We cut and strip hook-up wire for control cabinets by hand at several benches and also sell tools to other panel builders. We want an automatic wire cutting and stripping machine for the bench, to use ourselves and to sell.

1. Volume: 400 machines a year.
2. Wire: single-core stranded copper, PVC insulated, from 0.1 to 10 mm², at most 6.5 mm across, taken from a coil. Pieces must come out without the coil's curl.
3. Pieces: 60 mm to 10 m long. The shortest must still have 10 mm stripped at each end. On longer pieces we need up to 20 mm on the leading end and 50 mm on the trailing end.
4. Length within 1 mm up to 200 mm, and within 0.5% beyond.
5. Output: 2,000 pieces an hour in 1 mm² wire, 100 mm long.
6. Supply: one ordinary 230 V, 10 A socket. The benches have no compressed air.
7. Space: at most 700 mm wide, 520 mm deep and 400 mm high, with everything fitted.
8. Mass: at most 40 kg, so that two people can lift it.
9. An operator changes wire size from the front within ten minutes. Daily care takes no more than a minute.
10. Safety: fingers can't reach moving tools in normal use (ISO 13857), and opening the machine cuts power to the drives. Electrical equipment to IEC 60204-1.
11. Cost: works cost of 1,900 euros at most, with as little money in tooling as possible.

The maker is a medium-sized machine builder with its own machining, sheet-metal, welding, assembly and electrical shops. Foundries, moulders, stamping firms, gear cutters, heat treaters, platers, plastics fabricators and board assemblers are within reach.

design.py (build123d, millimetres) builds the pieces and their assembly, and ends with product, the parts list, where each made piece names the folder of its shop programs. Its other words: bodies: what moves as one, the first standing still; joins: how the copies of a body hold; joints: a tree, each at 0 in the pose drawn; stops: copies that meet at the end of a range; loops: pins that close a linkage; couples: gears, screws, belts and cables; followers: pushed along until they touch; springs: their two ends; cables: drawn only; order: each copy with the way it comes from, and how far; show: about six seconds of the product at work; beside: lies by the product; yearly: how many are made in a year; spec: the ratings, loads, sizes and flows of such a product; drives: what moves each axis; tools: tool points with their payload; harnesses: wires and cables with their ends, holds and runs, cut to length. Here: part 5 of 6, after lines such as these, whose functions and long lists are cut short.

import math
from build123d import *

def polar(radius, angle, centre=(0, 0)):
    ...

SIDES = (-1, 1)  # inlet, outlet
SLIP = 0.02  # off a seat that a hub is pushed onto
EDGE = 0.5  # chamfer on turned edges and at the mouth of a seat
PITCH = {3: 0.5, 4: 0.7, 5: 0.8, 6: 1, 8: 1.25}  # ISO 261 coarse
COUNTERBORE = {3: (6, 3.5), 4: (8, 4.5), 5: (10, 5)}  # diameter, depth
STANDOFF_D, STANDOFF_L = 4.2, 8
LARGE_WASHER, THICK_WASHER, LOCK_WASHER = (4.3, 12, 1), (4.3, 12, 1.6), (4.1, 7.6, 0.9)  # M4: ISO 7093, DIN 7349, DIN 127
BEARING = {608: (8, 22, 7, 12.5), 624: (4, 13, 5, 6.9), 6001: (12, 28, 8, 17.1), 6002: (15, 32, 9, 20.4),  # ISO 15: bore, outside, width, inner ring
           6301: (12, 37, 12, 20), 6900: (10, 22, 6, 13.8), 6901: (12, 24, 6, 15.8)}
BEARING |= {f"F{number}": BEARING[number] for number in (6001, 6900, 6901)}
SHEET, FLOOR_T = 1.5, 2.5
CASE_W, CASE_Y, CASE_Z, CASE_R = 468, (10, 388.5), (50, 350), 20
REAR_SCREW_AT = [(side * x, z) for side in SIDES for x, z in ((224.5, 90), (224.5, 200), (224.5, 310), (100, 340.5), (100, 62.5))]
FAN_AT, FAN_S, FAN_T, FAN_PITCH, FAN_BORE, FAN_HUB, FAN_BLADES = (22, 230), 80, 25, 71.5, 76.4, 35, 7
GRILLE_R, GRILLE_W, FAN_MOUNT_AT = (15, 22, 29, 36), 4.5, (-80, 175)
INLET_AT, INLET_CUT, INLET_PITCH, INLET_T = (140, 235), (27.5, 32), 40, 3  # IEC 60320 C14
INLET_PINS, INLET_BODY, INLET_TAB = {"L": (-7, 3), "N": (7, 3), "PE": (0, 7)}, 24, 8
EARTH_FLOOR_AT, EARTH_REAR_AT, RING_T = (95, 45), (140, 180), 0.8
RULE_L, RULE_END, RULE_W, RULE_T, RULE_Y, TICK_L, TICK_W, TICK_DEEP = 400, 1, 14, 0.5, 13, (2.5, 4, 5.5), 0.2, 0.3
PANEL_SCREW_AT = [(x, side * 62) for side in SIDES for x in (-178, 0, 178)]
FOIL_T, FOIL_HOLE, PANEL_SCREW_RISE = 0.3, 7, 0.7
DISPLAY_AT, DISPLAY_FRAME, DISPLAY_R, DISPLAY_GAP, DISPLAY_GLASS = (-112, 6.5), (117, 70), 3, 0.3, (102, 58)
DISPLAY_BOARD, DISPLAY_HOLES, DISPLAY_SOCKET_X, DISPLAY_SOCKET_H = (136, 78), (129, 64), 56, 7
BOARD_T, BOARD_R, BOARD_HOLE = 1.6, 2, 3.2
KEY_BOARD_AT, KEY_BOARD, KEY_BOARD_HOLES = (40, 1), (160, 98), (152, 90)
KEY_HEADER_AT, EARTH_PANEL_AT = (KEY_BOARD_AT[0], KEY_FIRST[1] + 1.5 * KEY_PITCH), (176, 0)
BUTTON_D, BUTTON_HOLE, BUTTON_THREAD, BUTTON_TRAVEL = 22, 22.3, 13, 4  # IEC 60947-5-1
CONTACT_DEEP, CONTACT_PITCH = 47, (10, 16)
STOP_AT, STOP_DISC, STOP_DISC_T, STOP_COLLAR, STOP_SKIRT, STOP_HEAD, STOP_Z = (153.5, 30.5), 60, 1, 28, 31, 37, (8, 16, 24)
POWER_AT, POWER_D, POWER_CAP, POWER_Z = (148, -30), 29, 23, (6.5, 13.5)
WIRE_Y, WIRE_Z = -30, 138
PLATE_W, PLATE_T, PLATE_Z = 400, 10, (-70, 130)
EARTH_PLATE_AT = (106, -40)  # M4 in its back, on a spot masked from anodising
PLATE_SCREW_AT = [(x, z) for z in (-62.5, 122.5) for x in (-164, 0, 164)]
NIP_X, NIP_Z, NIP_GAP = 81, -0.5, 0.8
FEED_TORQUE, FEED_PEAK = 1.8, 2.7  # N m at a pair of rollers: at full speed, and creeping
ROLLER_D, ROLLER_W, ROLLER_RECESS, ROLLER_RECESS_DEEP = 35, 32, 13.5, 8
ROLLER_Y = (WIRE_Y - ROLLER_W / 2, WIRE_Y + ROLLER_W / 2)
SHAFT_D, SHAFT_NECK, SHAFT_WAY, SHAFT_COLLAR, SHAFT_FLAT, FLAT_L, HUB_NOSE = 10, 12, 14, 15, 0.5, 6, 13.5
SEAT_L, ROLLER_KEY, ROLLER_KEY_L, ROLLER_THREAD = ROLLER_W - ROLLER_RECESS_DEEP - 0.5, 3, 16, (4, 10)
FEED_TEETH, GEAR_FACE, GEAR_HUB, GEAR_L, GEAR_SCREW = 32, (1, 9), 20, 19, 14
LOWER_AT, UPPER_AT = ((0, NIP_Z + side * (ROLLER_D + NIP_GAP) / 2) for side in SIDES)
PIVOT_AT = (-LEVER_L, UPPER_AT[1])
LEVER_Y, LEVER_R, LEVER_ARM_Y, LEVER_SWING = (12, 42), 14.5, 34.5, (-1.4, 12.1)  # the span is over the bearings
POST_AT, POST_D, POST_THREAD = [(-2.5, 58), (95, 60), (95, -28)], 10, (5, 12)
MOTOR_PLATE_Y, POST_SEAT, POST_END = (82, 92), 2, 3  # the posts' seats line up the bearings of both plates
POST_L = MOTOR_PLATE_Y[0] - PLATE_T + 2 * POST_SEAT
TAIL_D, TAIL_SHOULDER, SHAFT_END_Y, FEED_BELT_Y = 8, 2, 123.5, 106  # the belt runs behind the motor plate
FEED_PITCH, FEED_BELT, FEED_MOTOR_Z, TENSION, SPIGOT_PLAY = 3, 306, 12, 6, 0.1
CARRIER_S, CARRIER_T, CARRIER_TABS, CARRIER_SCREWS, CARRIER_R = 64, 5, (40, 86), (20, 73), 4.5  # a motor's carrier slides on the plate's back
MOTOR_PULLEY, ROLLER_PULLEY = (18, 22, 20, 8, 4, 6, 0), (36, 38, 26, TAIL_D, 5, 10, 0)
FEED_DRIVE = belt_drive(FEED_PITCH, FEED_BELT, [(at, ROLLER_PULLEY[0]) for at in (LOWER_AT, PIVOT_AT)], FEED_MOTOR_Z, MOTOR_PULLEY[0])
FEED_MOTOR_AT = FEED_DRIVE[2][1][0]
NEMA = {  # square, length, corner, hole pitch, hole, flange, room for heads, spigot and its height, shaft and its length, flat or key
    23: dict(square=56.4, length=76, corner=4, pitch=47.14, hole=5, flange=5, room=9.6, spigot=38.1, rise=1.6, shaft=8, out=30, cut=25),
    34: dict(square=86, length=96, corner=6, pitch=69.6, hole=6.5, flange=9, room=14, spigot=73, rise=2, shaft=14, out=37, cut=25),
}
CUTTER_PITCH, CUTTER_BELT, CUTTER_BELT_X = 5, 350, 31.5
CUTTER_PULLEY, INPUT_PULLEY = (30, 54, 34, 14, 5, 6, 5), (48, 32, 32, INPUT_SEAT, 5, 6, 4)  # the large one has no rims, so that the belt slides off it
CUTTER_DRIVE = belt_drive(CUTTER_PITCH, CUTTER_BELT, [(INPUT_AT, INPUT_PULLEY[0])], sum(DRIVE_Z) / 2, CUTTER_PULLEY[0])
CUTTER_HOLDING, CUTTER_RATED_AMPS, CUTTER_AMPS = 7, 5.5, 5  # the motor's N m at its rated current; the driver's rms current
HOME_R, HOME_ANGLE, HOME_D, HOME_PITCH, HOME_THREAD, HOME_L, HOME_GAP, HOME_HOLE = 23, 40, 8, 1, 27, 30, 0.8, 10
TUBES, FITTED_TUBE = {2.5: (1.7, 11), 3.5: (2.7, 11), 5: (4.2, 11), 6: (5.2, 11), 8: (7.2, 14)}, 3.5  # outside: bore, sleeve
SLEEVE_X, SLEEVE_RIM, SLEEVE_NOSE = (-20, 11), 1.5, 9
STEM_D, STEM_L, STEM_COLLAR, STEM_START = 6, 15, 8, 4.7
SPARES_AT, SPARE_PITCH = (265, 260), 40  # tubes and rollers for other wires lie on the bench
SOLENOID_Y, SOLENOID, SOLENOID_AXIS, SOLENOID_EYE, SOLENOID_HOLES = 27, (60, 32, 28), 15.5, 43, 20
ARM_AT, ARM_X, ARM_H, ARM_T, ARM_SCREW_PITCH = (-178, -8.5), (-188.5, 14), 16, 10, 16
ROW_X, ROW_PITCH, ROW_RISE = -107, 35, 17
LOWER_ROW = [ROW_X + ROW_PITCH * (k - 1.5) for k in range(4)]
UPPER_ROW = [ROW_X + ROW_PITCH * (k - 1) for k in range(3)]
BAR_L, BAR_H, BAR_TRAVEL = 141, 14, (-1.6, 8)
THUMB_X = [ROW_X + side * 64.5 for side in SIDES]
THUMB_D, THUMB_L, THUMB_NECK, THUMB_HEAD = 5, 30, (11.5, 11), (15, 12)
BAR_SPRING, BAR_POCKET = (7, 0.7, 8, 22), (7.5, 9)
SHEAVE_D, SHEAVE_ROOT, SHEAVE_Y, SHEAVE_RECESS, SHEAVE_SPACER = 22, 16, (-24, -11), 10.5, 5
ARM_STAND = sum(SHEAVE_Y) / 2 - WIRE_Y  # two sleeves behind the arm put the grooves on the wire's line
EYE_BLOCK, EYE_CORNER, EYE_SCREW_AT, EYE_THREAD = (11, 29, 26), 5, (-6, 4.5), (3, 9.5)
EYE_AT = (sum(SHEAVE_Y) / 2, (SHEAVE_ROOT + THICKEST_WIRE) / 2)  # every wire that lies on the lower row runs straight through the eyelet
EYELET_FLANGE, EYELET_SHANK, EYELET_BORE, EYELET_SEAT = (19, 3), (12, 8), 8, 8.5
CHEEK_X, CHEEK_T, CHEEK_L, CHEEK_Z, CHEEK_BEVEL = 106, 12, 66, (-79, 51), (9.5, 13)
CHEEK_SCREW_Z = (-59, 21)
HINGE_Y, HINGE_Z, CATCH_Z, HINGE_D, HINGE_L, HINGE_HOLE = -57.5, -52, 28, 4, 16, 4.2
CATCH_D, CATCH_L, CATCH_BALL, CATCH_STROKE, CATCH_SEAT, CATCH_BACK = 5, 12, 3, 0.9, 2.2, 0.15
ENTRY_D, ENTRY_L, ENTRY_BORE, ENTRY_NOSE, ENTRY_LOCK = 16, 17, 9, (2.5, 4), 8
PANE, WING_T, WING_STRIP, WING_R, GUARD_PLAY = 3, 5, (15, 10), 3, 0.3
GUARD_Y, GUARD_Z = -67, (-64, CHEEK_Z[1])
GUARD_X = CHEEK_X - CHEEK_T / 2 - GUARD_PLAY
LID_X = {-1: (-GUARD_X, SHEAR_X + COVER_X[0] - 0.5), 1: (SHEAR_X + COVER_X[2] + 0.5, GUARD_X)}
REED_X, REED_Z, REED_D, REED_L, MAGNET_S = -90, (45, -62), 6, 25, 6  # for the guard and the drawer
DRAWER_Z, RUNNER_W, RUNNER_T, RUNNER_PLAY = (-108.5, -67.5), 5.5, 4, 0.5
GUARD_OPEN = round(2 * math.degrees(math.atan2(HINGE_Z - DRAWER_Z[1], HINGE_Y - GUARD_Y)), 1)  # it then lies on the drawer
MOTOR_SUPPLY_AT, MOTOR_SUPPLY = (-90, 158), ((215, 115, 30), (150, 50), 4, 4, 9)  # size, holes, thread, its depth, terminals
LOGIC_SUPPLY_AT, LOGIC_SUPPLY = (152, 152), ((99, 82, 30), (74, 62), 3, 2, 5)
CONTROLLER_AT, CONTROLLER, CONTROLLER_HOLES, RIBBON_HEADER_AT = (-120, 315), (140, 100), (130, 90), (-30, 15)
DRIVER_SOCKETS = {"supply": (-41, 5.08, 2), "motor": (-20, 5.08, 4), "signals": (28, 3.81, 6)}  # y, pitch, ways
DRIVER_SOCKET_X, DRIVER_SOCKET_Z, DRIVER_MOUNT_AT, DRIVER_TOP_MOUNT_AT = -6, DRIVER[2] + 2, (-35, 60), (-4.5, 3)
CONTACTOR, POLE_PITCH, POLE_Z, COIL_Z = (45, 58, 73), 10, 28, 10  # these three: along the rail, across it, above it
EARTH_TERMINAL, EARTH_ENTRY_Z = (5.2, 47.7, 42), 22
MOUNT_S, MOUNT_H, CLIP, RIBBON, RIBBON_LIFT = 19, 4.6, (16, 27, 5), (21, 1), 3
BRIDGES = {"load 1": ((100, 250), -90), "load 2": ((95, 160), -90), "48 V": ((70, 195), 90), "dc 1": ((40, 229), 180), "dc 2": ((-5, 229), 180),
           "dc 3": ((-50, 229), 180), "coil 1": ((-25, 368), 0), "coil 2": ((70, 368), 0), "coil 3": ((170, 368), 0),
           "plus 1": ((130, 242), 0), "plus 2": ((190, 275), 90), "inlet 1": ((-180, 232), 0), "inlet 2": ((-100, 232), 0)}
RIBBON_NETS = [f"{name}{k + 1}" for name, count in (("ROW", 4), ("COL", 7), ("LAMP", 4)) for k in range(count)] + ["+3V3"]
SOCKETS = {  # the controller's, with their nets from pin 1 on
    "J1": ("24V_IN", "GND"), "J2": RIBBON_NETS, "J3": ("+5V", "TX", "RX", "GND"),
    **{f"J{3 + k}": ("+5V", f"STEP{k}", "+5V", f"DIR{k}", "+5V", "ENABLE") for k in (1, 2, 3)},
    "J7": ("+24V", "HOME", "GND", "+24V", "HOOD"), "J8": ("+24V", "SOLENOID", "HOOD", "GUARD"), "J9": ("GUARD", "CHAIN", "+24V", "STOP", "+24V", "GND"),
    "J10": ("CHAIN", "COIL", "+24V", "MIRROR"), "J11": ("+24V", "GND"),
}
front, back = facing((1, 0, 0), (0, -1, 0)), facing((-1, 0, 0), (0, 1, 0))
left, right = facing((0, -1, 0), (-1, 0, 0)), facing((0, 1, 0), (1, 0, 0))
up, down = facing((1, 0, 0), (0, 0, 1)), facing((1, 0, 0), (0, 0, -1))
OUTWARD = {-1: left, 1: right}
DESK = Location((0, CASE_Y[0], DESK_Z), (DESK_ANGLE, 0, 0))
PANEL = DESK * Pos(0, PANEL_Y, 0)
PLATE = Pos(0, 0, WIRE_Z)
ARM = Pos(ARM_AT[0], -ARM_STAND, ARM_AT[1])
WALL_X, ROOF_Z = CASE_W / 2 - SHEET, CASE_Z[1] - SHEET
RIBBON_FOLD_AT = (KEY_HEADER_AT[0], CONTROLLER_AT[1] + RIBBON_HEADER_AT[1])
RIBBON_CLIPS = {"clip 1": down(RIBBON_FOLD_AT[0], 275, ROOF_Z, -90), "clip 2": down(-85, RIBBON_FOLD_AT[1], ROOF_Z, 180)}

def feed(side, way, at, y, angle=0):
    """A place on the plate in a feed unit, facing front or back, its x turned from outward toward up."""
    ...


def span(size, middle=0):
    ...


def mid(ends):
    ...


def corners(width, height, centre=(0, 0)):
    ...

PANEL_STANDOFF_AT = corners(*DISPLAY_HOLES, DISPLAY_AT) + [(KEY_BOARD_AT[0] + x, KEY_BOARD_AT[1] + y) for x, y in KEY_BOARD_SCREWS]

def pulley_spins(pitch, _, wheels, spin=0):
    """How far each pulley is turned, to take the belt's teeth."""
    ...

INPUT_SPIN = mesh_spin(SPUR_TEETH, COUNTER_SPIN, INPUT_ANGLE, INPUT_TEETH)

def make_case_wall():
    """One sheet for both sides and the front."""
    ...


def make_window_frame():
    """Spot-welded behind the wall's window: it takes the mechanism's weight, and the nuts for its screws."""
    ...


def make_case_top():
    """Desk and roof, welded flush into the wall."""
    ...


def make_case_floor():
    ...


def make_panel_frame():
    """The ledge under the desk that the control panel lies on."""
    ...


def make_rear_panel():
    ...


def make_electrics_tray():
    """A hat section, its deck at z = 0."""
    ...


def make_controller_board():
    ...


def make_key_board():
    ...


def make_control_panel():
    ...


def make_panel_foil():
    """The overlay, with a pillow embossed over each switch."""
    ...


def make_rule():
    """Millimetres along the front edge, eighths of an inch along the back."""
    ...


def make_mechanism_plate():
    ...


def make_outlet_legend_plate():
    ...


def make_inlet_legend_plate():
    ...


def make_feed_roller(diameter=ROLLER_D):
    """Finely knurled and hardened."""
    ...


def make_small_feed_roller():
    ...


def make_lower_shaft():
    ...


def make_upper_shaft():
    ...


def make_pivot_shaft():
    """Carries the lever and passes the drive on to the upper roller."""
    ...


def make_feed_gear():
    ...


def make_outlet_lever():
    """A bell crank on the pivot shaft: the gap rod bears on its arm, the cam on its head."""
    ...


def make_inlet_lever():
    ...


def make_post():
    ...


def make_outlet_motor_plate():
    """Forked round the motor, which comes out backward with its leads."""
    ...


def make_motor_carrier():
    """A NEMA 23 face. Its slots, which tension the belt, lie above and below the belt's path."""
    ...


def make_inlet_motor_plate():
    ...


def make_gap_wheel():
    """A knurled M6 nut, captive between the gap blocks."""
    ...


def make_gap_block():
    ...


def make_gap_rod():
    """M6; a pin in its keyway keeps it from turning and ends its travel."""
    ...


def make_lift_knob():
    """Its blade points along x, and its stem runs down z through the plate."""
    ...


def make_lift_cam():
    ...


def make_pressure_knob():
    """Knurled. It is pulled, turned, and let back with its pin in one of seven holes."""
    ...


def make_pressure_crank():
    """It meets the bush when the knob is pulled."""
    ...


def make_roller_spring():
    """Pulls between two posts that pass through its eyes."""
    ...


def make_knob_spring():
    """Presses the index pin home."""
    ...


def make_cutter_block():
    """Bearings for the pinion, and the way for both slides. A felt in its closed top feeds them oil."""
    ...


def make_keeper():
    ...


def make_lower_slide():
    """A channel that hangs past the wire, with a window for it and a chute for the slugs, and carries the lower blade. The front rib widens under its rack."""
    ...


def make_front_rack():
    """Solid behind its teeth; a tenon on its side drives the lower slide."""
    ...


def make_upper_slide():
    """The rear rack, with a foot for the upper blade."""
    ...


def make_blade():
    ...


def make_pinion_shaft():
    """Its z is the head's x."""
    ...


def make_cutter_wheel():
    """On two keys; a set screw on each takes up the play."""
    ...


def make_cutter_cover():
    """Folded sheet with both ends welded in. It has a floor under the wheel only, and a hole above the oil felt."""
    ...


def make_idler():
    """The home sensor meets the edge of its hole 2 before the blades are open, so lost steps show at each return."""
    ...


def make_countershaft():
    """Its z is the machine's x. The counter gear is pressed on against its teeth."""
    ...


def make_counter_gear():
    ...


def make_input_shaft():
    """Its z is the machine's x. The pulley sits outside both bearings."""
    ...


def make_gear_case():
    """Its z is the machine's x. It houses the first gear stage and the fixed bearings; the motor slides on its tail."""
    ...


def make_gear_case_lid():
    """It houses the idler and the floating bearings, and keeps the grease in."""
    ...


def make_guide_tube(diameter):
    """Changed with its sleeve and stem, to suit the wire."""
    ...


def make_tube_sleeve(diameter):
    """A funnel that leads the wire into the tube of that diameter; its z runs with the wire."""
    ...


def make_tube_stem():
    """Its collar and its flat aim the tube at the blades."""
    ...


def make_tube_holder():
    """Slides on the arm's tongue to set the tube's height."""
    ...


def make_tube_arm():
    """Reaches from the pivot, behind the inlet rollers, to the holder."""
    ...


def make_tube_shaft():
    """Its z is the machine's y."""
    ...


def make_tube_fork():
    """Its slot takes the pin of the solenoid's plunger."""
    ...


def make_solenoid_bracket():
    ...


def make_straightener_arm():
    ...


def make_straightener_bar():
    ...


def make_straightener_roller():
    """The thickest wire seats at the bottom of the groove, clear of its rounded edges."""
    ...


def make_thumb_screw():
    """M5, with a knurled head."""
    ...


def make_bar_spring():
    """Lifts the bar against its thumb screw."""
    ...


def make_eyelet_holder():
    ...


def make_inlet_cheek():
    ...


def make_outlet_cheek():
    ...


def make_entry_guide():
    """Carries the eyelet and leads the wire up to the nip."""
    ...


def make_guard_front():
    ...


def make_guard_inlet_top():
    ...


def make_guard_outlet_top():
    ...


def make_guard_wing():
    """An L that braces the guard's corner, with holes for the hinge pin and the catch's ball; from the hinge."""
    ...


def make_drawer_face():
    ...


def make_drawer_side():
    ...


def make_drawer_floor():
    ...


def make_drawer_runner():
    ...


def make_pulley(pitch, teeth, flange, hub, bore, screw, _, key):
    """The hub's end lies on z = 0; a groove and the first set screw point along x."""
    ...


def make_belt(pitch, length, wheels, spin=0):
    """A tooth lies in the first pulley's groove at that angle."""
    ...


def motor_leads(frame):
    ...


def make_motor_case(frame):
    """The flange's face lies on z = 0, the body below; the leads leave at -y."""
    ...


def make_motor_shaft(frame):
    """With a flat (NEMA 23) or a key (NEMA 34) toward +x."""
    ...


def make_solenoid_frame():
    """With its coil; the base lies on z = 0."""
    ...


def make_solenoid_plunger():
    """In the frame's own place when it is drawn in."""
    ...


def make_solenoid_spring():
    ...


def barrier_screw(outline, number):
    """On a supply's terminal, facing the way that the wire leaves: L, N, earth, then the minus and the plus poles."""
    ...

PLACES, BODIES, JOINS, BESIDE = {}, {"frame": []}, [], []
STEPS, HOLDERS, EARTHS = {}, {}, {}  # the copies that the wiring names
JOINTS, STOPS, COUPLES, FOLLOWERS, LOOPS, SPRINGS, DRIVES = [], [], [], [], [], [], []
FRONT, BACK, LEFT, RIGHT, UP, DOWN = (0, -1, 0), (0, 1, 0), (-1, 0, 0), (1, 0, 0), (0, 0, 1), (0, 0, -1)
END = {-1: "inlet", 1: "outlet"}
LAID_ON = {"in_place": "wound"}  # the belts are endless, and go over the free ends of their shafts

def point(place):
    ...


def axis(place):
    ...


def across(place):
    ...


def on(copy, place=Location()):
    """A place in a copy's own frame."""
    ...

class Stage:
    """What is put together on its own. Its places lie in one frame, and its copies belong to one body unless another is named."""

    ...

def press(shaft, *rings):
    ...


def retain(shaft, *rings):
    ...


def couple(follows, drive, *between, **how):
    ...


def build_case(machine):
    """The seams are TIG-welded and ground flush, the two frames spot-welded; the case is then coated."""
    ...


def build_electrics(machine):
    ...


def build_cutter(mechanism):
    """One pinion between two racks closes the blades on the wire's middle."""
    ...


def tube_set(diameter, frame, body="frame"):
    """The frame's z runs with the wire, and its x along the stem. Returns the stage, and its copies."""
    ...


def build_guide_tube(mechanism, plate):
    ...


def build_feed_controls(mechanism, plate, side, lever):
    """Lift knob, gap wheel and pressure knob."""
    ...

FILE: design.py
def build_feed(mechanism, plate, side):
    """One belt, 18:36:36, from the motor to the lower roller and the pivot shaft; gears 32:32 to the upper roller.
    The belt runs behind the motor plate; it and the motor on its carrier are set and changed through the rear opening."""
    lower, upper, pivot, arm, rotor = (f"{END[side]} {name}" for name in ("feed", "upper roller", "pivot shaft", "lever", "rotor"))
    rising, width = front if side > 0 else back, BEARING[6900][2]
    _, rotor_spin, pivot_spin = pulley_spins(*FEED_DRIVE)
    axle = {lower: feed(side, back, LOWER_AT, 0), pivot: feed(side, back, PIVOT_AT, 0, pivot_spin),
            upper: feed(side, back, UPPER_AT, 0, 180 / FEED_TEETH - pivot_spin), rotor: feed(side, back, FEED_MOTOR_AT, 0, rotor_spin)}

    def at(body, y, way=up):
        """On that body's axis, facing back (up) or front (down)."""
        return axle[body] * way(0, 0, y)

    rings = {body: mechanism.bearing(number, at(body, PLATE_T - width), plate, body) for body, number in ((lower, 6901), (pivot, 6900))}
    stage = Stage(arm, body=arm)
    lever = stage.put(f"{END[side].title()} lever", Pos(axle[pivot].position))
    shafts, gears = {}, {}
    for body, piece in ((pivot, "Pivot shaft"), (upper, "Upper shaft")):
        first = stage.bearing("F6900", at(body, LEVER_Y[0] + width, down), lever, body)
        shafts[body] = stage.put(piece, axle[body], way=FRONT, travel=SHAFT_END_Y, body=body)
        press(shafts[body], first)
        retain(shafts[body], stage.bearing("F6900", at(body, LEVER_Y[1] - width), lever, body, SHAFT_END_Y))
        gears[body] = stage.put("Feed gear", at(body, LEVER_Y[1]), travel=SHAFT_END_Y, body=body)
        stage.set_screw(4, 5, at(body, LEVER_Y[1] + GEAR_SCREW), SHAFT_D / 2 - SHAFT_FLAT, 0, body)
    mechanism.take(stage, BACK)
    retain(shafts[pivot], rings[pivot])
    build_feed_controls(mechanism, plate, side, lever)
    shafts[lower] = mechanism.put("Lower shaft", axle[lower], travel=80, body=lower)
    press(shafts[lower], rings[lower])
    mechanism.put("Post", *[feed(side, back, post, PLATE_T - POST_SEAT) for post in POST_AT])
    mechanism.put("Cap screw M5x12", *[feed(side, front, post, COUNTERBORE[5][1]) for post in POST_AT])

    stage, drive = Stage(f"{END[side]} motor plate"), Stage(f"{END[side]} motor")
    stage.put(f"{END[side].title()} motor plate", front(side * NIP_X, MOTOR_PLATE_Y[1], 0))
    for body in (lower, pivot):
        mechanism.floating_bearing(608, at(body, MOTOR_PLATE_Y[0]), shafts[body], body)
        stage.put("Wave washer 608", at(body, MOTOR_PLATE_Y[0] + BEARING[608][2]), way=FRONT)
    mechanism.take(stage, BACK, SHAFT_END_Y)
    mechanism.put("Cap screw M5x16", *[feed(side, back, post, MOTOR_PLATE_Y[1]) for post in POST_AT])
    flange, seat = at(rotor, MOTOR_PLATE_Y[1]), feed(side, back, FEED_MOTOR_AT, MOTOR_PLATE_Y[1])
    drive.put("Motor carrier", seat)
    motor = drive.step([drive.copy("Feed motor", back(*flange.position, -90 * side)), drive.copy("Feed motor shaft", flange, rotor)], FRONT)
    drive.put("Sunk screw M5x10", *[seat * Pos(*bolt, CARRIER_T) for bolt in corners(NEMA[23]["pitch"], NEMA[23]["pitch"])])
    small = drive.pulley("Feed motor pulley", FEED_PITCH, MOTOR_PULLEY, at(rotor, FEED_BELT_Y, down), BACK, rotor)
    mechanism.take(drive, BACK, SHAFT_END_Y)
    mechanism.washered("Cap screw M5x16", 5, [seat * Pos(*bolt, CARRIER_T) for bolt in corners(*CARRIER_SCREWS)])
    second, large = [mechanism.pulley("Roller pulley", FEED_PITCH, ROLLER_PULLEY, at(body, FEED_BELT_Y, down), BACK, body) for body in (pivot, lower)]
    belt = mechanism.put("Feed belt", feed(side, rising, (0, 0), FEED_BELT_Y), way=LAID_ON)
    for body in (lower, upper):
        mechanism.key(ROLLER_KEY, ROLLER_KEY_L, at(body, ROLLER_Y[1] - SEAT_L / 2), SHAFT_D, body)
        mechanism.put("Feed roller", at(body, ROLLER_Y[1], down), body=body)
        mechanism.put("Roller washer", at(body, ROLLER_Y[0] + ROLLER_RECESS_DEEP, down), body=body)
        mechanism.put("Roller screw M4x10", at(body, ROLLER_Y[0] + ROLLER_RECESS_DEEP - LARGE_WASHER[2], down), body=body)

    mechanism.joint(lower, "hinge", at(lower, mid(LEVER_Y)))
    mechanism.joint(rotor, "hinge", flange)
    mechanism.joint(arm, "hinge", feed(side, rising, PIVOT_AT, mid(LEVER_Y)), list(LEVER_SWING))
    for body in (pivot, upper):
        mechanism.joint(body, "hinge", at(body, mid(LEVER_Y)), on=arm)
    couple(rotor, lower, small, large, belt=belt)
    couple(pivot, lower, second, large, belt=belt)
    couple(upper, pivot, gears[upper], gears[pivot], ratio=-1)
    DRIVES.append({"joint": lower, "by": motor, "rated": FEED_TORQUE, "peak": FEED_PEAK, "speed": 3000, "brake": False})


def build_desk(machine):
    stage = Stage("control desk", PANEL)
    panel = stage.put("Control panel", Pos(0, 0, -SHEET))
    stage.earth(down(*EARTH_PANEL_AT, -SHEET), panel, ["desk"])
    stage.put("Stand-off M3x8", *[down(x, y, 0) for x, y in PANEL_STANDOFF_AT], way=axis(PANEL), press=panel)
    stage.put("Panel foil", Location(), glue=panel)
    under = axis(PANEL * down(0, 0, 0))
    stage.step([stage.copy("Display", up(*DISPLAY_AT, -STANDOFF_L)), stage.copy("Display glass", up(*DISPLAY_AT, FOIL_T - 1))], under)
    stage.put("Key board", up(*KEY_BOARD_AT, -STANDOFF_L - BOARD_T), way=under)
    stage.put("Pan screw M3x6", *[down(x, y, -STANDOFF_L - BOARD_T) for x, y in PANEL_STANDOFF_AT])
    stage.put("Stop disc", up(*STOP_AT, FOIL_T))
    for name, seat, parts in (("Stop", up(*STOP_AT, FOIL_T + STOP_DISC_T), [("Stop button head", "stop button")]),
                              ("Power", up(*POWER_AT, FOIL_T), [("Power button cap", "power button"), ("Power button bezel", None)])):
        stage.unit(seat, (f"{name} button", None), *parts)
        stage.put(f"{name} button nut", down(seat.position.X, seat.position.Y, -SHEET))
        stage.put(f"{name} button contacts", seat, way=under)
        stage.joint(parts[0][1], "slide", seat * down(0, 0, 0), [0, BUTTON_TRAVEL])  # both latch, and the stop button is twisted to release it
    machine.take(stage, axis(PANEL))
    machine.put("Sunk screw M3x8", *[PANEL * up(x, y, PANEL_SCREW_RISE) for x, y in PANEL_SCREW_AT])
    machine.put("Rule", DESK * Pos(0, RULE_Y, 0), glue="Case top-1")


def build_rear(machine):
    stage = Stage("rear panel", front(0, CASE_Y[1] + SHEET, 0))
    panel = stage.put("Rear panel", Location())
    stage.earth(up(*EARTH_REAR_AT, SHEET, -90), panel, ["incoming"], ["to rail", "to desk"])
    fan = stage.unit(up(*FAN_AT, SHEET), ("Fan", None), ("Fan rotor", "fan"))
    bolts = corners(FAN_PITCH, FAN_PITCH, FAN_AT)
    stage.put("Pan screw M4x35", *[down(x, y, 0) for x, y in bolts])
    stage.put("Nut M4", *[up(x, y, SHEET + FAN_T) for x, y in bolts])
    stage.put("Mains inlet", down(*INLET_AT, 0, 180))
    stage.put("Sunk screw M3x8", *[down(x, INLET_AT[1], -INLET_T) for x in span(INLET_PITCH, INLET_AT[0])])
    stage.put("Nut M3", *[up(x, INLET_AT[1], SHEET) for x in span(INLET_PITCH, INLET_AT[0])])
    stage.stick("Tie mount", {"rear": up(*FAN_MOUNT_AT, SHEET, -90)}, panel)
    machine.take(stage, BACK)
    machine.put("Pan screw M3x6", *[back(x, CASE_Y[1] + SHEET, z) for x, z in REAR_SCREW_AT])
    stage.joint("fan", "hinge", up(*FAN_AT, FAN_T / 2))
    DRIVES.append({"joint": "fan", "by": fan, "rated": 0.004, "peak": 0.008, "speed": 18000, "brake": False})


def build_guard(machine, plate):
    """The panes of guard and drawer are joined with solvent cement."""
    stage = Stage("guard mounts")
    stage.steps = machine.steps
    hood = Stage("guard", body="guard")
    face = hood.put("Guard front", front(0, GUARD_Y + PANE, mid(GUARD_Z)))
    wings, tops = {}, {}
    for side in SIDES:
        wings[side] = hood.put("Guard wing", right(side * (GUARD_X - WING_T / 2) - WING_T / 2, HINGE_Y, HINGE_Z), way=BACK, glue=face)
        tops[side] = hood.put(f"Guard {END[side]} top", up(mid(LID_X[side]), (GUARD_Y + PANE) / 2, GUARD_Z[1] - PANE), glue=wings[side])
        JOINS.append([tops[side], face, "glue"])
    hood.put("Guard magnet", down(REED_X, -1 - MAGNET_S / 2, GUARD_Z[1] - PANE), glue=tops[-1])

    for side in SIDES:
        stage.put(f"{END[side].title()} cheek", Pos(side * CHEEK_X, 0, 0), way=FRONT)
        stage.put("Cap screw M4x70", *[front(side * CHEEK_X, COUNTERBORE[4][1] - CHEEK_L, z) for z in CHEEK_SCREW_Z], travel=80)
    mouth = right(-CHEEK_X - CHEEK_T / 2, WIRE_Y, 0)
    guide = stage.put("Entry guide", mouth, way=LEFT)
    stage.put("Eyelet", mouth * down(0, 0, 0), glue=guide)
    stage.set_screw(8, 25, left(-CHEEK_X, WIRE_Y, 0), (ENTRY_D - SLIP) / 2)
    stage.take(hood, FRONT)
    for side in SIDES:
        catch = OUTWARD[-side](side * (CHEEK_X - CHEEK_T / 2 + CATCH_BACK), HINGE_Y, CATCH_Z)
        stage.put("Dowel 4x16", OUTWARD[side](side * (GUARD_X - WING_T), HINGE_Y, HINGE_Z))
        _, ball = stage.unit(catch, ("Ball catch", None), ("Ball catch ball", f"{END[side]} catch"), way=(side, 0, 0))
        for z, diameter in ((HINGE_Z, HINGE_D), (CATCH_Z, CATCH_D)):
            stage.set_screw(3, 5, left(side * CHEEK_X, HINGE_Y, z), diameter / 2)
        stage.joint(f"{END[side]} catch", "slide", catch * down(0, 0, 0), [0, CATCH_STROKE])
        FOLLOWERS.append({"joint": f"{END[side]} catch", "between": [ball, wings[side]], "toward": -1})

    tray = Stage("drawer", body="drawer")
    floor = tray.put("Drawer floor", up(0, GUARD_Y / 2, DRAWER_Z[0]))
    for side in SIDES:
        wall = tray.put("Drawer side", OUTWARD[side](side * (GUARD_X - PANE), GUARD_Y / 2, mid(DRAWER_Z)), glue=floor)
        tray.put("Drawer runner", up(side * (GUARD_X + RUNNER_W / 2), GUARD_Y / 2, DRAWER_Z[1] - RUNNER_T), way=(side, 0, 0), glue=wall)
    near, far = [tray.put("Drawer face", place, glue=floor) for place in (front(0, GUARD_Y + PANE, mid(DRAWER_Z)), back(0, -PANE, mid(DRAWER_Z)))]
    JOINS.extend([end, f"Drawer side-{k}", "glue"] for end in (near, far) for k in (1, 2))
    tray.put("Guard magnet", front(REED_X, -PANE, DRAWER_Z[1] - MAGNET_S / 2), way=UP, glue=far)
    stage.take(tray, FRONT)
    stage.joint("guard", "hinge", right(0, HINGE_Y, HINGE_Z), [0, GUARD_OPEN], stops=([tops[-1], plate], [face, near]), holds_by=[ball, wings[1]])
    stage.joint("drawer", "slide", front(0, GUARD_Y / 2, DRAWER_Z[1]), [0, 70], stops=([far, plate], None), comes_out=True)


def build_straightener(machine):
    stage = Stage("straightener", PLATE * ARM)

    def put_rollers(row, places, z):
        for x in places:
            name = f"straightener roller {len(PLACES.get('Straightener roller', ())) + 1}"
            row.put("Roller spacer", front(x, -ARM_T, z))
            sheave = Stage(name, row.frame, name)
            roller = sheave.put("Straightener roller", front(x, SHEAVE_Y[1], z))
            seat = back(x, -ARM_T - SHEAVE_SPACER - BEARING[624][2], z)
            sheave.bearing(624, seat, roller, row.body)
            row.take(sheave, FRONT)
            row.put("Cap screw M4x20", seat * down(0, 0, 0))
            row.joint(name, "hinge", front(x, mid(SHEAVE_Y), z), on=row.body)

    arm = stage.put("Straightener arm", Location())
    put_rollers(stage, LOWER_ROW, 0)
    stage.put("Eyelet holder", Pos(ARM_X[0], 0, 0), way=LEFT)
    stage.put("Cap screw M3x16", left(ARM_X[0] - EYE_BLOCK[0] + COUNTERBORE[3][1], *EYE_SCREW_AT))
    mouth = left(ARM_X[0] - EYE_BLOCK[0], *EYE_AT)
    stage.put("Eyelet", mouth)
    stage.set_screw(3, 5, mouth * Pos(0, 0, -EYE_BLOCK[0] / 2), EYELET_SHANK[0] / 2, 90)
    for x in THUMB_X:
        seat = up(x, -ARM_T / 2, ARM_H / 2)
        stage.spring(stage.put("Bar spring", seat), "frame", seat, "straightener bar", up(x, -ARM_T / 2, ROW_RISE - BAR_H / 2 + BAR_POCKET[1]))
    upper, middle = Stage("straightener bar", stage.frame, "straightener bar"), up(ROW_X, -ARM_T / 2, ROW_RISE)
    bar = upper.put("Straightener bar", middle)
    put_rollers(upper, UPPER_ROW, ROW_RISE)
    stage.take(upper, UP)
    turns, screws = [360 * end / PITCH[THUMB_D] for end in (BAR_TRAVEL[0], ARM_H)], {}
    for name, x in zip(("outer thumb screw", "inner thumb screw"), THUMB_X):
        seat = up(x, -ARM_T / 2, ROW_RISE + BAR_H / 2)
        screws[name] = stage.put("Thumb screw", seat, body=name)
        stage.joint(name, "screw", seat, turns, pitch=PITCH[THUMB_D], comes_out=True)
    stage.joint("straightener bar", "slide", middle, list(BAR_TRAVEL))
    FOLLOWERS.append({"joint": "straightener bar", "between": [bar, *screws.values()], "toward": 1})
    machine.put("Arm spacer", *[stage.frame * front(x, ARM_STAND, 0) for x in span(ARM_SCREW_PITCH)])
    machine.take(stage, FRONT)
    machine.put("Cap screw M5x25", *[stage.frame * front(x, COUNTERBORE[5][1] - ARM_T, 0) for x in span(ARM_SCREW_PITCH)])


def lay_out_spares(machine):
    """The other tubes, each on its sleeve and the end of its stem, and the small rollers."""
    x, y = SPARES_AT
    for k, diameter in enumerate(tube for tube in TUBES if tube != FITTED_TUBE):
        radius = TUBES[diameter][1] / 2
        lean = math.degrees(math.asin((radius - STEM_D / 2) / (STEM_START + STEM_L - EDGE)))
        stage, names = tube_set(diameter, right(x + SPARE_PITCH - SLEEVE_X[0] / 2, y + k * SPARE_PITCH, radius, -lean))
        machine.take(stage, UP)
        BESIDE.extend([*names, machine.put("Small feed roller", up(x, y + k * SPARE_PITCH, 0))])


def build_machine():
    machine, mechanism = Stage("machine", Location()), Stage("mechanism")
    build_case(machine)
    build_electrics(machine)
    plate = mechanism.put("Mechanism plate", Location())
    mechanism.put("Guard switch", *[back(REED_X, 0, z) for z in REED_Z])
    mechanism.put("Nut M6", *[back(REED_X, PLATE_T, z) for z in REED_Z])
    bond = back(EARTH_PLATE_AT[0], PLATE_T + RING_T, EARTH_PLATE_AT[1])
    mechanism.put("Lock washer M4", bond)
    EARTHS["mechanism"] = mechanism.put("Pan screw M4x8", bond * Pos(0, 0, LOCK_WASHER[2])), -LOCK_WASHER[2] - RING_T
    build_guide_tube(mechanism, plate)
    for side in SIDES:
        build_feed(mechanism, plate, side)
    build_cutter(mechanism)
    machine.take(mechanism, FRONT, 260)
    machine.put("Cap screw M5x16", *[PLATE * front(x, COUNTERBORE[5][1], z) for x, z in PLATE_SCREW_AT])
    build_desk(machine)
    build_rear(machine)
    build_guard(machine, plate)
    build_straightener(machine)
    lay_out_spares(machine)
    return machine.steps


ORDER = build_machine()

# ---- Wiring
BROWN, BLUE, GREEN_YELLOW = "0.75 mm2 brown", "0.75 mm2 blue", "1.5 mm2 green-yellow"
MOTOR_PSU, LOGIC_PSU = "Motor supply-1", "Logic supply-1"


def plug(copy, by, place, **more):
    """Wires leave the copy along the place's z, in a row along its x."""
    return {"on": copy, "by": by, "at": point(on(copy, place)), "out": axis(on(copy, place)), "row": across(on(copy, place)), **more}


def terminals(copy, by, places, **more):
    """Single ends, numbered from 1."""
    pins = {str(k): point(on(copy, place)) for k, place in enumerate(places, 1)}
    return {**plug(copy, by, places[0], pins=pins, **more), "at": [round(sum(v) / len(v), 4) for v in zip(*pins.values())]}


def socket(reference, **more):
    return {"board": "Controller board-1", "ref": reference, **more}


def forks(copy, supply, *numbers):
    return {**terminals(copy, "fork M3.5", [barrier_screw(supply[0], k) for k in numbers]), "row": list(UP)}


def driver(number, name):
    y, pitch, ways = DRIVER_SOCKETS[name]
    return plug(f"Stepper driver-{number}", f"pluggable {pitch} {ways}", up(DRIVER_SOCKET_X, y, DRIVER_SOCKET_Z, 90), keyed="numbered sleeve")


def poles(side, shift=0, numbers=(1, 2)):
    """The contactor's poles, on the line's side (-1) or the load's: two for the mains, the third for 48 V, then the mirror contact.
    Each clamp takes two wires, side by side."""
    return terminals("Contactor-1", "ferrule", [(front, back)[side > 0]((k - 2.5) * POLE_PITCH + shift, side * CONTACTOR[1] / 2, POLE_Z) for k in numbers])


def earth_terminals(side, *numbers):
    """The row is joined by its rail; each terminal takes one wire from each side."""
    entry = (front, back)[side > 0](0, side * EARTH_TERMINAL[1] / 2, EARTH_ENTRY_Z)
    return {f"pe{k}": plug(f"Earth terminal-{k}", "ferrule", entry) for k in numbers}


def ring(name, angle, **more):
    """Its wire leaves the stud at that angle."""
    stud, seat = EARTHS[name]
    return {name: {**plug(stud, "ring M4", Rot(0, 0, angle) * right(0, 0, seat), **more), "row": axis(on(stud))}}


def contacts(button, *blocks):
    places = [down(side * CONTACT_PITCH[0] / 2, y, -CONTACT_DEEP) for side in blocks for y in span(CONTACT_PITCH[1])]
    return terminals(f"{button} button contacts-1", "ferrule", places)


def tied(bundle, *names):
    """Ties round a bundle of that diameter, on the tray's bridges or on tie mounts."""
    holds = {}
    for name in names:
        if name in BRIDGES:
            holder, place = "Electrics tray-1", up(*BRIDGES[name][0], bundle / 2, BRIDGES[name][1])
        else:
            holder, place = HOLDERS[name], Pos(0, 0, MOUNT_H + bundle / 2)
        holds[name] = {"tie": holder, "at": point(on(holder, place)), "along": across(on(holder, place))}
    return holds


def on_post(number, bundle, angle):
    """A tie round a feed unit's post, behind the lever; the bundle lies along the post, at that angle from the left toward up at the inlet, and from the right toward down at the outlet."""
    place = on(f"Post-{number}", Pos(*polar((POST_D + bundle) / 2, angle), 0.75 * POST_L))
    return {f"post {number}": {"tie": f"Post-{number}", "at": point(place), "along": axis(place)}}


def breakout(at, along):
    return {"at": list(at), "along": list(along)}


def harness(name, after, ends, holds, runs, wires=(), cables=()):
    return {"name": name, "after": after, "ends": ends, "holds": holds, "runs": runs, "wires": list(wires), "cables": list(cables)}


def covered(cover, *via):
    return {"via": list(via), "cover": cover}


def from_socket(reference, wire, *leads):
    """A wire from each pin of one of the controller's sockets, as (to, colour, amps)."""
    return [[net, f"{reference}.{k}", to, f"{wire} {colour}", amps] for k, (net, (to, colour, amps)) in enumerate(zip(SOCKETS[reference], leads), 1)]


def tray_harnesses():
    """Laid on the bench, before the tray goes in."""
    after = STEPS["tray"]
    yield harness(
        "Logic supply mains", after,
        {"line": poles(-1, -2), **earth_terminals(-1, 1), "psu": forks(LOGIC_PSU, LOGIC_SUPPLY, 0, 1, 2)},
        {"y": breakout((198, 256, 92), FRONT)},
        [["line", 60, "y"], ["pe1", 34, "y"], ["y", 60, "psu"]],
        [["L_ON", "line.1", "psu.1", BROWN, 0.6], ["N", "line.2", "psu.2", BLUE, 0.6], ["PE", "pe1.1", "psu.3", GREEN_YELLOW]])
    yield harness(
        "Motor supply mains", after,
        {"load": poles(1), **earth_terminals(1, 1, 2), "psu": forks(MOTOR_PSU, MOTOR_SUPPLY, 0, 1, 2), **ring("floor", 90, after="@electrics")},
        tied(6.5, "load 1", "load 2"),
        [["load", 80, "load 1", 93, "load 2", 100, "psu"], ["pe1", 54, "load 1"], ["pe2", 58, "load 1"], ["load 2", 145, "floor"]],
        [["L_DRIVES", "load.1", "psu.1", BROWN, 3.4], ["N_DRIVES", "load.2", "psu.2", BLUE, 3.4],
         ["PE", "pe1.1", "psu.3", GREEN_YELLOW], ["PE", "pe2.1", "floor.1", GREEN_YELLOW]])
    yield harness(
        "Drive power", after, {"48": forks(MOTOR_PSU, MOTOR_SUPPLY, 8), "line": poles(-1, 0, [3])}, tied(3, "plus 1", "plus 2"),
        [["48", 135, "plus 1", 80, "plus 2", 70, "line"]], [["+48V", "48.1", "line.1", "1.5 mm2 red", 7.2]])
    yield harness(
        "Direct current", after,
        {"48": forks(MOTOR_PSU, MOTOR_SUPPLY, 3, 4, 5), "24": forks(LOGIC_PSU, LOGIC_SUPPLY, 4, 3), "J1": socket("J1"), "load": poles(1, 0, [3]),
         **{f"driver{k}": driver(k, "supply") for k in (1, 2, 3)}},
        tied(5.2, "48 V") | tied(7.5, "dc 1") | tied(5.2, "dc 2") | tied(3.4, "dc 3"),
        [["48", 80, "48 V", 52, "dc 1", 46, "dc 2", 46, "dc 3", 47, "J1"], ["24", 130, [100, 229, 82], "dc 1"], ["load", 180, [92, 300, 118], [88, 238, 95], "dc 1"],
         ["48 V", 150, [64, 228, 150], "driver3"], ["dc 1", 140, [16, 240, 145], "driver2"], ["dc 2", 140, [-28, 240, 145], "driver1"]],
        [["0V_DRIVES", f"48.{k}", f"driver{k}.1", "1 mm2 black", amps] for k, amps in ((1, 1.8), (2, 3.6), (3, 1.8))]
        + [["48V_ON", start, end, "1 mm2 red", amps] for start, end, amps in (("load.1", "driver2.2", 3.6), ("load.1", "driver3.2", 3.6), ("driver3.2", "driver1.2", 1.8))]
        + from_socket("J1", "0.5 mm2", ("24.1", "orange", 1.8), ("24.2", "grey", 1.8)))
    colours = ("red", "white", "orange", "green", "pink", "grey")
    for k, way in ((1, [115]), (2, [150]), (3, [130, "driver 2", 80])):
        reference = f"J{3 + k}"
        yield harness(
            f"Driver {k} signals", after, {reference: socket(reference, keyed="numbered sleeve"), "driver": driver(k, "signals")}, tied(4.1, *way[1::2]),
            [covered("twisted", reference, *way, "driver")],
            from_socket(reference, "AWG24", *[(f"driver.{pin}", colour, 0.015) for pin, colour in enumerate(colours, 1)]))
    yield harness(
        "Contactor coil", after,
        {"J10": socket("J10", keyed="numbered sleeve"), "mirror in": poles(-1, 0, [4]), "mirror out": poles(1, 0, [4]),
         "coil": terminals("Contactor-1", "ferrule", [back(x, CONTACTOR[1] / 2, COIL_Z) for x in span(POLE_PITCH, POLE_PITCH)])},
        tied(4, "coil 1", "coil 2") | tied(1.8, "coil 3"),
        [["J10", 70, "coil 1", 97, "coil 2", 70, "coil"], ["coil 2", 75, "mirror out"], ["coil 2", 102, "coil 3", 70, "mirror in"]],
        from_socket("J10", "AWG22", ("coil.1", "orange", 0.17), ("coil.2", "violet", 0.17), ("mirror in.1", "white", 0.005), ("mirror out.1", "grey", 0.005)))


def motor_harness(name, number, motor, frame, wire, amps, holds, *way):
    phases = zip(("A+", "A-", "B+", "B-"), ("black", "green", "red", "blue"))
    return harness(
        f"{name} motor", "@mechanism", {"motor": plug(motor, "lead", motor_leads(frame), pitch=2.5), "driver": driver(number, "motor")}, holds,
        [covered("sleeve", "motor", *way, "driver")],
        [[f"M{number}_{phase}", f"motor.{pin}", f"driver.{pin}", f"{wire} {colour}", amps] for pin, (phase, colour) in enumerate(phases, 1)])

def mechanism_harnesses():
    """Tied to the posts and led round the outside of the feed units, clear of the belts and the hot motors."""
    after = "@mechanism"
    yield motor_harness("Inlet", 1, "Feed motor-1", 23, "AWG20", 2.8, tied(4.8, "inlet motor", "inlet 1", "inlet 2", "driver 1"),
                        135, "inlet motor", 165, "inlet 1", 82, "inlet 2", 100, "driver 1", 60)
    yield motor_harness("Cutter", 2, "Cutter motor-1", 34, "AWG18", CUTTER_AMPS, {}, 150, [-50, 270, 190])
    yield motor_harness("Outlet", 3, "Feed motor-2", 23, "AWG20", 2.8, tied(4.8, "outlet motor 1", "outlet motor 2"), 120, "outlet motor 1", 85, "outlet motor 2", 225, [140, 255, 180])
    yield harness(
        "Mechanism earth", after, {**ring("mechanism", 180), **earth_terminals(-1, 3)}, on_post(6, 3, 270),
        [["mechanism", 95, "post 6", 255, [200, 95, 102], [205, 230, 102], "pe3"]], [["PE", "pe3.1", "mechanism.1", GREEN_YELLOW]])
    yield harness(
        "Home and guard", after,
        {"J7": socket("J7"), "home": plug("Home sensor-1", "lead", down(0, 0, -HOME_L), pitch=1.5), "guard": plug("Guard switch-1", "lead", up(0, 0, REED_L), pitch=1.5)},
        on_post(1, 3.8, 0) | on_post(2, 3.8, 0) | tied(3.8, "sensors 1", "sensors 2"),
        [["guard", 50, "post 1"], ["home", 55, "post 1"], covered("sleeve", "post 1", 125, "post 2", 70, "sensors 1", 117, "sensors 2", 140, "J7")],
        from_socket("J7", "AWG24", ("home.1", "brown", 0.02), ("home.2", "black", 0.005), ("home.3", "blue", 0.02), ("guard.1", "white", 0.18), ("guard.2", "white", 0.18)))
    yield harness(
        "Solenoid and drawer", after,
        {"J8": socket("J8"), "drawer": plug("Guard switch-2", "lead", up(0, 0, REED_L), pitch=1.5),
         "solenoid": plug("Solenoid-1", "lead", back(0, SOLENOID[2] - SOLENOID_AXIS - 0.5, SOLENOID_AXIS), pitch=2)},
        tied(3.1, "floor 1") | tied(4, "floor 2", "solenoid 1", "solenoid 2"),
        [["solenoid", 75, "floor 1", 92, "floor 2"], ["drawer", 80, "floor 2"], covered("sleeve", "floor 2", 135, "solenoid 1", 117, "solenoid 2", 135, "J8")],
        from_socket("J8", "AWG22", ("solenoid.1", "red", 1.25), ("solenoid.2", "red", 1.25), ("drawer.1", "white", 0.18), ("drawer.2", "white", 0.18)))


def desk_harnesses():
    after = "@control desk"
    clips = {name: {"by": HOLDERS[name], "at": point(place * Pos(0, 0, RIBBON_LIFT)), "along": across(place), "row": across(place * Rot(0, 0, 90))} for name, place in RIBBON_CLIPS.items()}
    level, drop = ROOF_Z - RIBBON_LIFT, (CONTROLLER_AT[0] + RIBBON_HEADER_AT[0] + 25, RIBBON_FOLD_AT[1])
    yield harness(
        "Key ribbon", after,
        {"keys": {"board": "Key board-1", "ref": "J1", "exit": across(PANEL * Rot(0, 0, 90))}, "J2": socket("J2", exit=list(RIGHT))}, clips,
        [{"via": ["keys", 150, *[[RIBBON_FOLD_AT[0], y, z] for y, z in ((220, 322), (250, level))], "clip 1", 182, [*RIBBON_FOLD_AT, level - CLIP[2]],
                  "clip 2", 318, [*drop, level], [*drop, 86], "J2"], "dressed": True}],
        cables=[{"kind": "ribbon 16-way", "from": "keys", "to": "J2", "cores": [[net, str(k), str(k), "grey", 0.025] for k, net in enumerate(RIBBON_NETS, 1)]}])
    yield harness(
        "Buttons and display", after,
        {"J9": socket("J9"), "J3": socket("J3", keyed="numbered sleeve"), "stop": contacts("Stop", *SIDES), "lamp": contacts("Power", -1),
         "display": plug("Display-1", "JST XH 4", down(DISPLAY_SOCKET_X, 0, -BOARD_T - DISPLAY_SOCKET_H, 90))},
        {"y": breakout((140, 190, 275), (-0.2, 0.6, 0.8))} | tied(4.6, "roof 1", "roof 2") | tied(5.7, "roof 3", "wall 1", "wall 2"),
        [["stop", 65, "y"], ["lamp", 130, "y"], ["y", 100, "roof 1"], covered("twisted", "display", 150, "roof 3"),
         covered("ties", "roof 1", 121, [40, 203, 335], "roof 2", 112, [-75, 203, 334], "roof 3", 140, [-190, 225, 325],
                 "wall 1", 134, [-217, 283, 225], "wall 2"), ["wall 2", 95, "J9"], covered("twisted", "wall 2", 110, "J3")],
        from_socket("J9", "AWG22", ("stop.1", "yellow", 0.17), ("stop.2", "yellow", 0.17), ("stop.3", "violet", 0.005), ("stop.4", "violet", 0.005),
                    ("lamp.1", "orange", 0.015), ("lamp.2", "grey", 0.015))
        + from_socket("J3", "AWG24", ("display.1", "red", 0.24), ("display.2", "white", 0.001), ("display.3", "green", 0.001), ("display.4", "black", 0.24)))


def rear_harnesses():
    """Long enough to be plugged while the rear panel is held off."""
    after = "@control desk"
    *live, earth = [down(*at, -INLET_BODY - INLET_TAB) for at in INLET_PINS.values()]
    yield harness(
        "Inlet earth", HOLDERS["rear"], {"inlet": plug("Mains inlet-1", "spade 4.8", earth), **ring("incoming", -90)}, {},
        [["inlet", 120, [INLET_AT[0] - 35, 345, 225], "incoming"]], [["PE", "inlet.1", "incoming.1", GREEN_YELLOW]])
    yield harness(
        "Mains", after,
        {"inlet": terminals("Mains inlet-1", "spade 4.8", live), "switch": contacts("Power", 1), "line": poles(-1, 2),
         **earth_terminals(-1, 2), **ring("to rail", 60), **ring("to desk", 120), **ring("desk", 90)},
        tied(5.4, "mains 1", "mains 2", "mains 3") | {"y": breakout((220, 298, 205), UP)},
        [["line", 75, "mains 1"], ["pe2", 85, "mains 1"], ["mains 1", 57, "y", 70, "mains 2", 102, [217, 200, 245], "mains 3"],
         covered("sleeve", "mains 3", 135, "switch"), ["mains 3", 150, "desk"], covered("sleeve", "y", 140, "inlet"), ["y", 150, "to rail"], ["y", 140, "to desk"]],
        [["L", "inlet.1", "switch.1", BROWN, 4], ["L_ON", "switch.2", "line.1", BROWN, 4], ["N", "inlet.2", "line.2", BLUE, 4],
         ["PE", "to rail.1", "pe2.1", GREEN_YELLOW], ["PE", "to desk.1", "desk.1", GREEN_YELLOW]])
    yield harness(
        "Fan", after, {"J11": socket("J11"), "fan": plug("Fan-1", "lead", left(-FAN_S / 2, -FAN_S / 4, FAN_T - 2), pitch=1.5)}, tied(2.8, "rear"),
        [covered("twisted", "fan", 95, "rear", 135, "J11")], from_socket("J11", "AWG24", ("fan.1", "red", 0.1), ("fan.2", "black", 0.1)))


def copies(name, piece):
    return [place * piece for place in PLACES[name]]


if __name__ == "__main__":
    assembly = Compound(children=[
        *copies("Case floor", make_case_floor()),  # Case floor
        *copies("Case wall", make_case_wall()),  # Case wall
        *copies("Window frame", make_window_frame()),  # Window frame
        *copies("Case top", make_case_top()),  # Case top
        *copies("Panel frame", make_panel_frame()),  # Panel frame
        *copies("Rear panel", make_rear_panel()),  # Rear panel
        *copies("Electrics tray", make_electrics_tray()),  # Electrics tray
        *copies("Controller board", make_controller_board()),  # Controller board
        *copies("Key board", make_key_board()),  # Key board
        *copies("Control panel", make_control_panel()),  # Control panel
        *copies("Panel foil", make_panel_foil()),  # Panel foil
        *copies("Rule", make_rule()),  # Rule
        *copies("Mechanism plate", make_mechanism_plate()),  # Mechanism plate
        *copies("Inlet legend plate", make_inlet_legend_plate()),  # Inlet legend plate
        *copies("Outlet legend plate", make_outlet_legend_plate()),  # Outlet legend plate
        *copies("Feed roller", make_feed_roller()),  # Feed roller
        *copies("Small feed roller", make_small_feed_roller()),  # Small feed roller
        *copies("Lower shaft", make_lower_shaft()),  # Lower shaft
        *copies("Upper shaft", make_upper_shaft()),  # Upper shaft
        *copies("Pivot shaft", make_pivot_shaft()),  # Pivot shaft
        *copies("Feed gear", make_feed_gear()),  # Feed gear
        *copies("Inlet lever", make_inlet_lever()),  # Inlet lever
        *copies("Outlet lever", make_outlet_lever()),  # Outlet lever
        *copies("Post", make_post()),  # Post
        *copies("Inlet motor plate", make_inlet_motor_plate()),  # Inlet motor plate
        *copies("Outlet motor plate", make_outlet_motor_plate()),  # Outlet motor plate
        *copies("Motor carrier", make_motor_carrier()),  # Motor carrier
        *copies("Gap wheel", make_gap_wheel()),  # Gap wheel
        *copies("Gap block", make_gap_block()),  # Gap block
        *copies("Gap rod", make_gap_rod()),  # Gap rod
        *copies("Lift knob", make_lift_knob()),  # Lift knob
        *copies("Lift cam", make_lift_cam()),  # Lift cam
        *copies("Pressure knob", make_pressure_knob()),  # Pressure knob
        *copies("Pressure crank", make_pressure_crank()),  # Pressure crank
        *copies("Roller spring", make_roller_spring()),  # Roller spring
        *copies("Knob spring", make_knob_spring()),  # Knob spring
        *copies("Cutter block", make_cutter_block()),  # Cutter block
        *copies("Keeper", make_keeper()),  # Keeper
        *copies("Lower slide", make_lower_slide()),  # Lower slide
        *copies("Front rack", make_front_rack()),  # Front rack
        *copies("Upper slide", make_upper_slide()),  # Upper slide
        *copies("Blade", make_blade()),  # Blade
        *copies("Pinion shaft", make_pinion_shaft()),  # Pinion shaft
        *copies("Cutter wheel", make_cutter_wheel()),  # Cutter wheel
        *copies("Cutter cover", make_cutter_cover()),  # Cutter cover
        *copies("Idler", make_idler()),  # Idler
        *copies("Countershaft", make_countershaft()),  # Countershaft
        *copies("Counter gear", make_counter_gear()),  # Counter gear
        *copies("Input shaft", make_input_shaft()),  # Input shaft
        *copies("Gear case", make_gear_case()),  # Gear case
        *copies("Gear case lid", make_gear_case_lid()),  # Gear case lid
        *copies("Guide tube 2.5", make_guide_tube(2.5)),  # Guide tube 2.5
        *copies("Guide tube 3.5", make_guide_tube(3.5)),  # Guide tube 3.5
        *copies("Guide tube 5", make_guide_tube(5)),  # Guide tube 5
        *copies("Guide tube 6", make_guide_tube(6)),  # Guide tube 6
        *copies("Guide tube 8", make_guide_tube(8)),  # Guide tube 8
        *copies("Tube sleeve 2.5", make_tube_sleeve(2.5)),  # Tube sleeve 2.5
        *copies("Tube sleeve 3.5", make_tube_sleeve(3.5)),  # Tube sleeve 3.5
        *copies("Tube sleeve 5", make_tube_sleeve(5)),  # Tube sleeve 5
        *copies("Tube sleeve 6", make_tube_sleeve(6)),  # Tube sleeve 6
        *copies("Tube sleeve 8", make_tube_sleeve(8)),  # Tube sleeve 8
        *copies("Tube stem", make_tube_stem()),  # Tube stem
        *copies("Tube arm", make_tube_arm()),  # Tube arm
        *copies("Tube holder", make_tube_holder()),  # Tube holder
        *copies("Tube shaft", make_tube_shaft()),  # Tube shaft
        *copies("Tube fork", make_tube_fork()),  # Tube fork
        *copies("Solenoid bracket", make_solenoid_bracket()),  # Solenoid bracket
        *copies("Straightener arm", make_straightener_arm()),  # Straightener arm
        *copies("Straightener bar", make_straightener_bar()),  # Straightener bar
        *copies("Straightener roller", make_straightener_roller()),  # Straightener roller
        *copies("Thumb screw", make_thumb_screw()),  # Thumb screw
        *copies("Bar spring", make_bar_spring()),  # Bar spring
        *copies("Eyelet holder", make_eyelet_holder()),  # Eyelet holder
        *copies("Inlet cheek", make_inlet_cheek()),  # Inlet cheek
        *copies("Outlet cheek", make_outlet_cheek()),  # Outlet cheek
        *copies("Entry guide", make_entry_guide()),  # Entry guide
        *copies("Guard front", make_guard_front()),  # Guard front
        *copies("Guard inlet top", make_guard_inlet_top()),  # Guard inlet top
        *copies("Guard outlet top", make_guard_outlet_top()),  # Guard outlet top
        *copies("Guard wing", make_guard_wing()),  # Guard wing
        *copies("Drawer face", make_drawer_face()),  # Drawer face
        *copies("Drawer side", make_drawer_side()),  # Drawer side
        *copies("Drawer floor", make_drawer_floor()),  # Drawer floor
        *copies("Drawer runner", make_drawer_runner()),  # Drawer runner
        *copies("Feed motor", make_motor_case(23)),  # Feed motor
        *copies("Feed motor shaft", make_motor_shaft(23)),  # Feed motor shaft
        *copies("Cutter motor", make_motor_case(34)),  # Cutter motor
        *copies("Cutter motor shaft", make_motor_shaft(34)),  # Cutter motor shaft
        *copies("Feed motor pulley", make_pulley(FEED_PITCH, *MOTOR_PULLEY)),  # Feed motor pulley
        *copies("Roller pulley", make_pulley(FEED_PITCH, *ROLLER_PULLEY)),  # Roller pulley
        *copies("Cutter motor pulley", make_pulley(CUTTER_PITCH, *CUTTER_PULLEY)),  # Cutter motor pulley
        *copies("Input pulley", make_pulley(CUTTER_PITCH, *INPUT_PULLEY)),  # Input pulley
        *copies("Feed belt", make_belt(*FEED_DRIVE)),  # Feed belt
        *copies("Cutter belt", make_belt(*CUTTER_DRIVE, INPUT_SPIN)),  # Cutter belt
        *copies("Solenoid", make_solenoid_frame()),  # Solenoid
        *copies("Solenoid plunger", make_solenoid_plunger()),  # Solenoid plunger
        *copies("Solenoid spring", make_solenoid_spring()),  # Solenoid spring
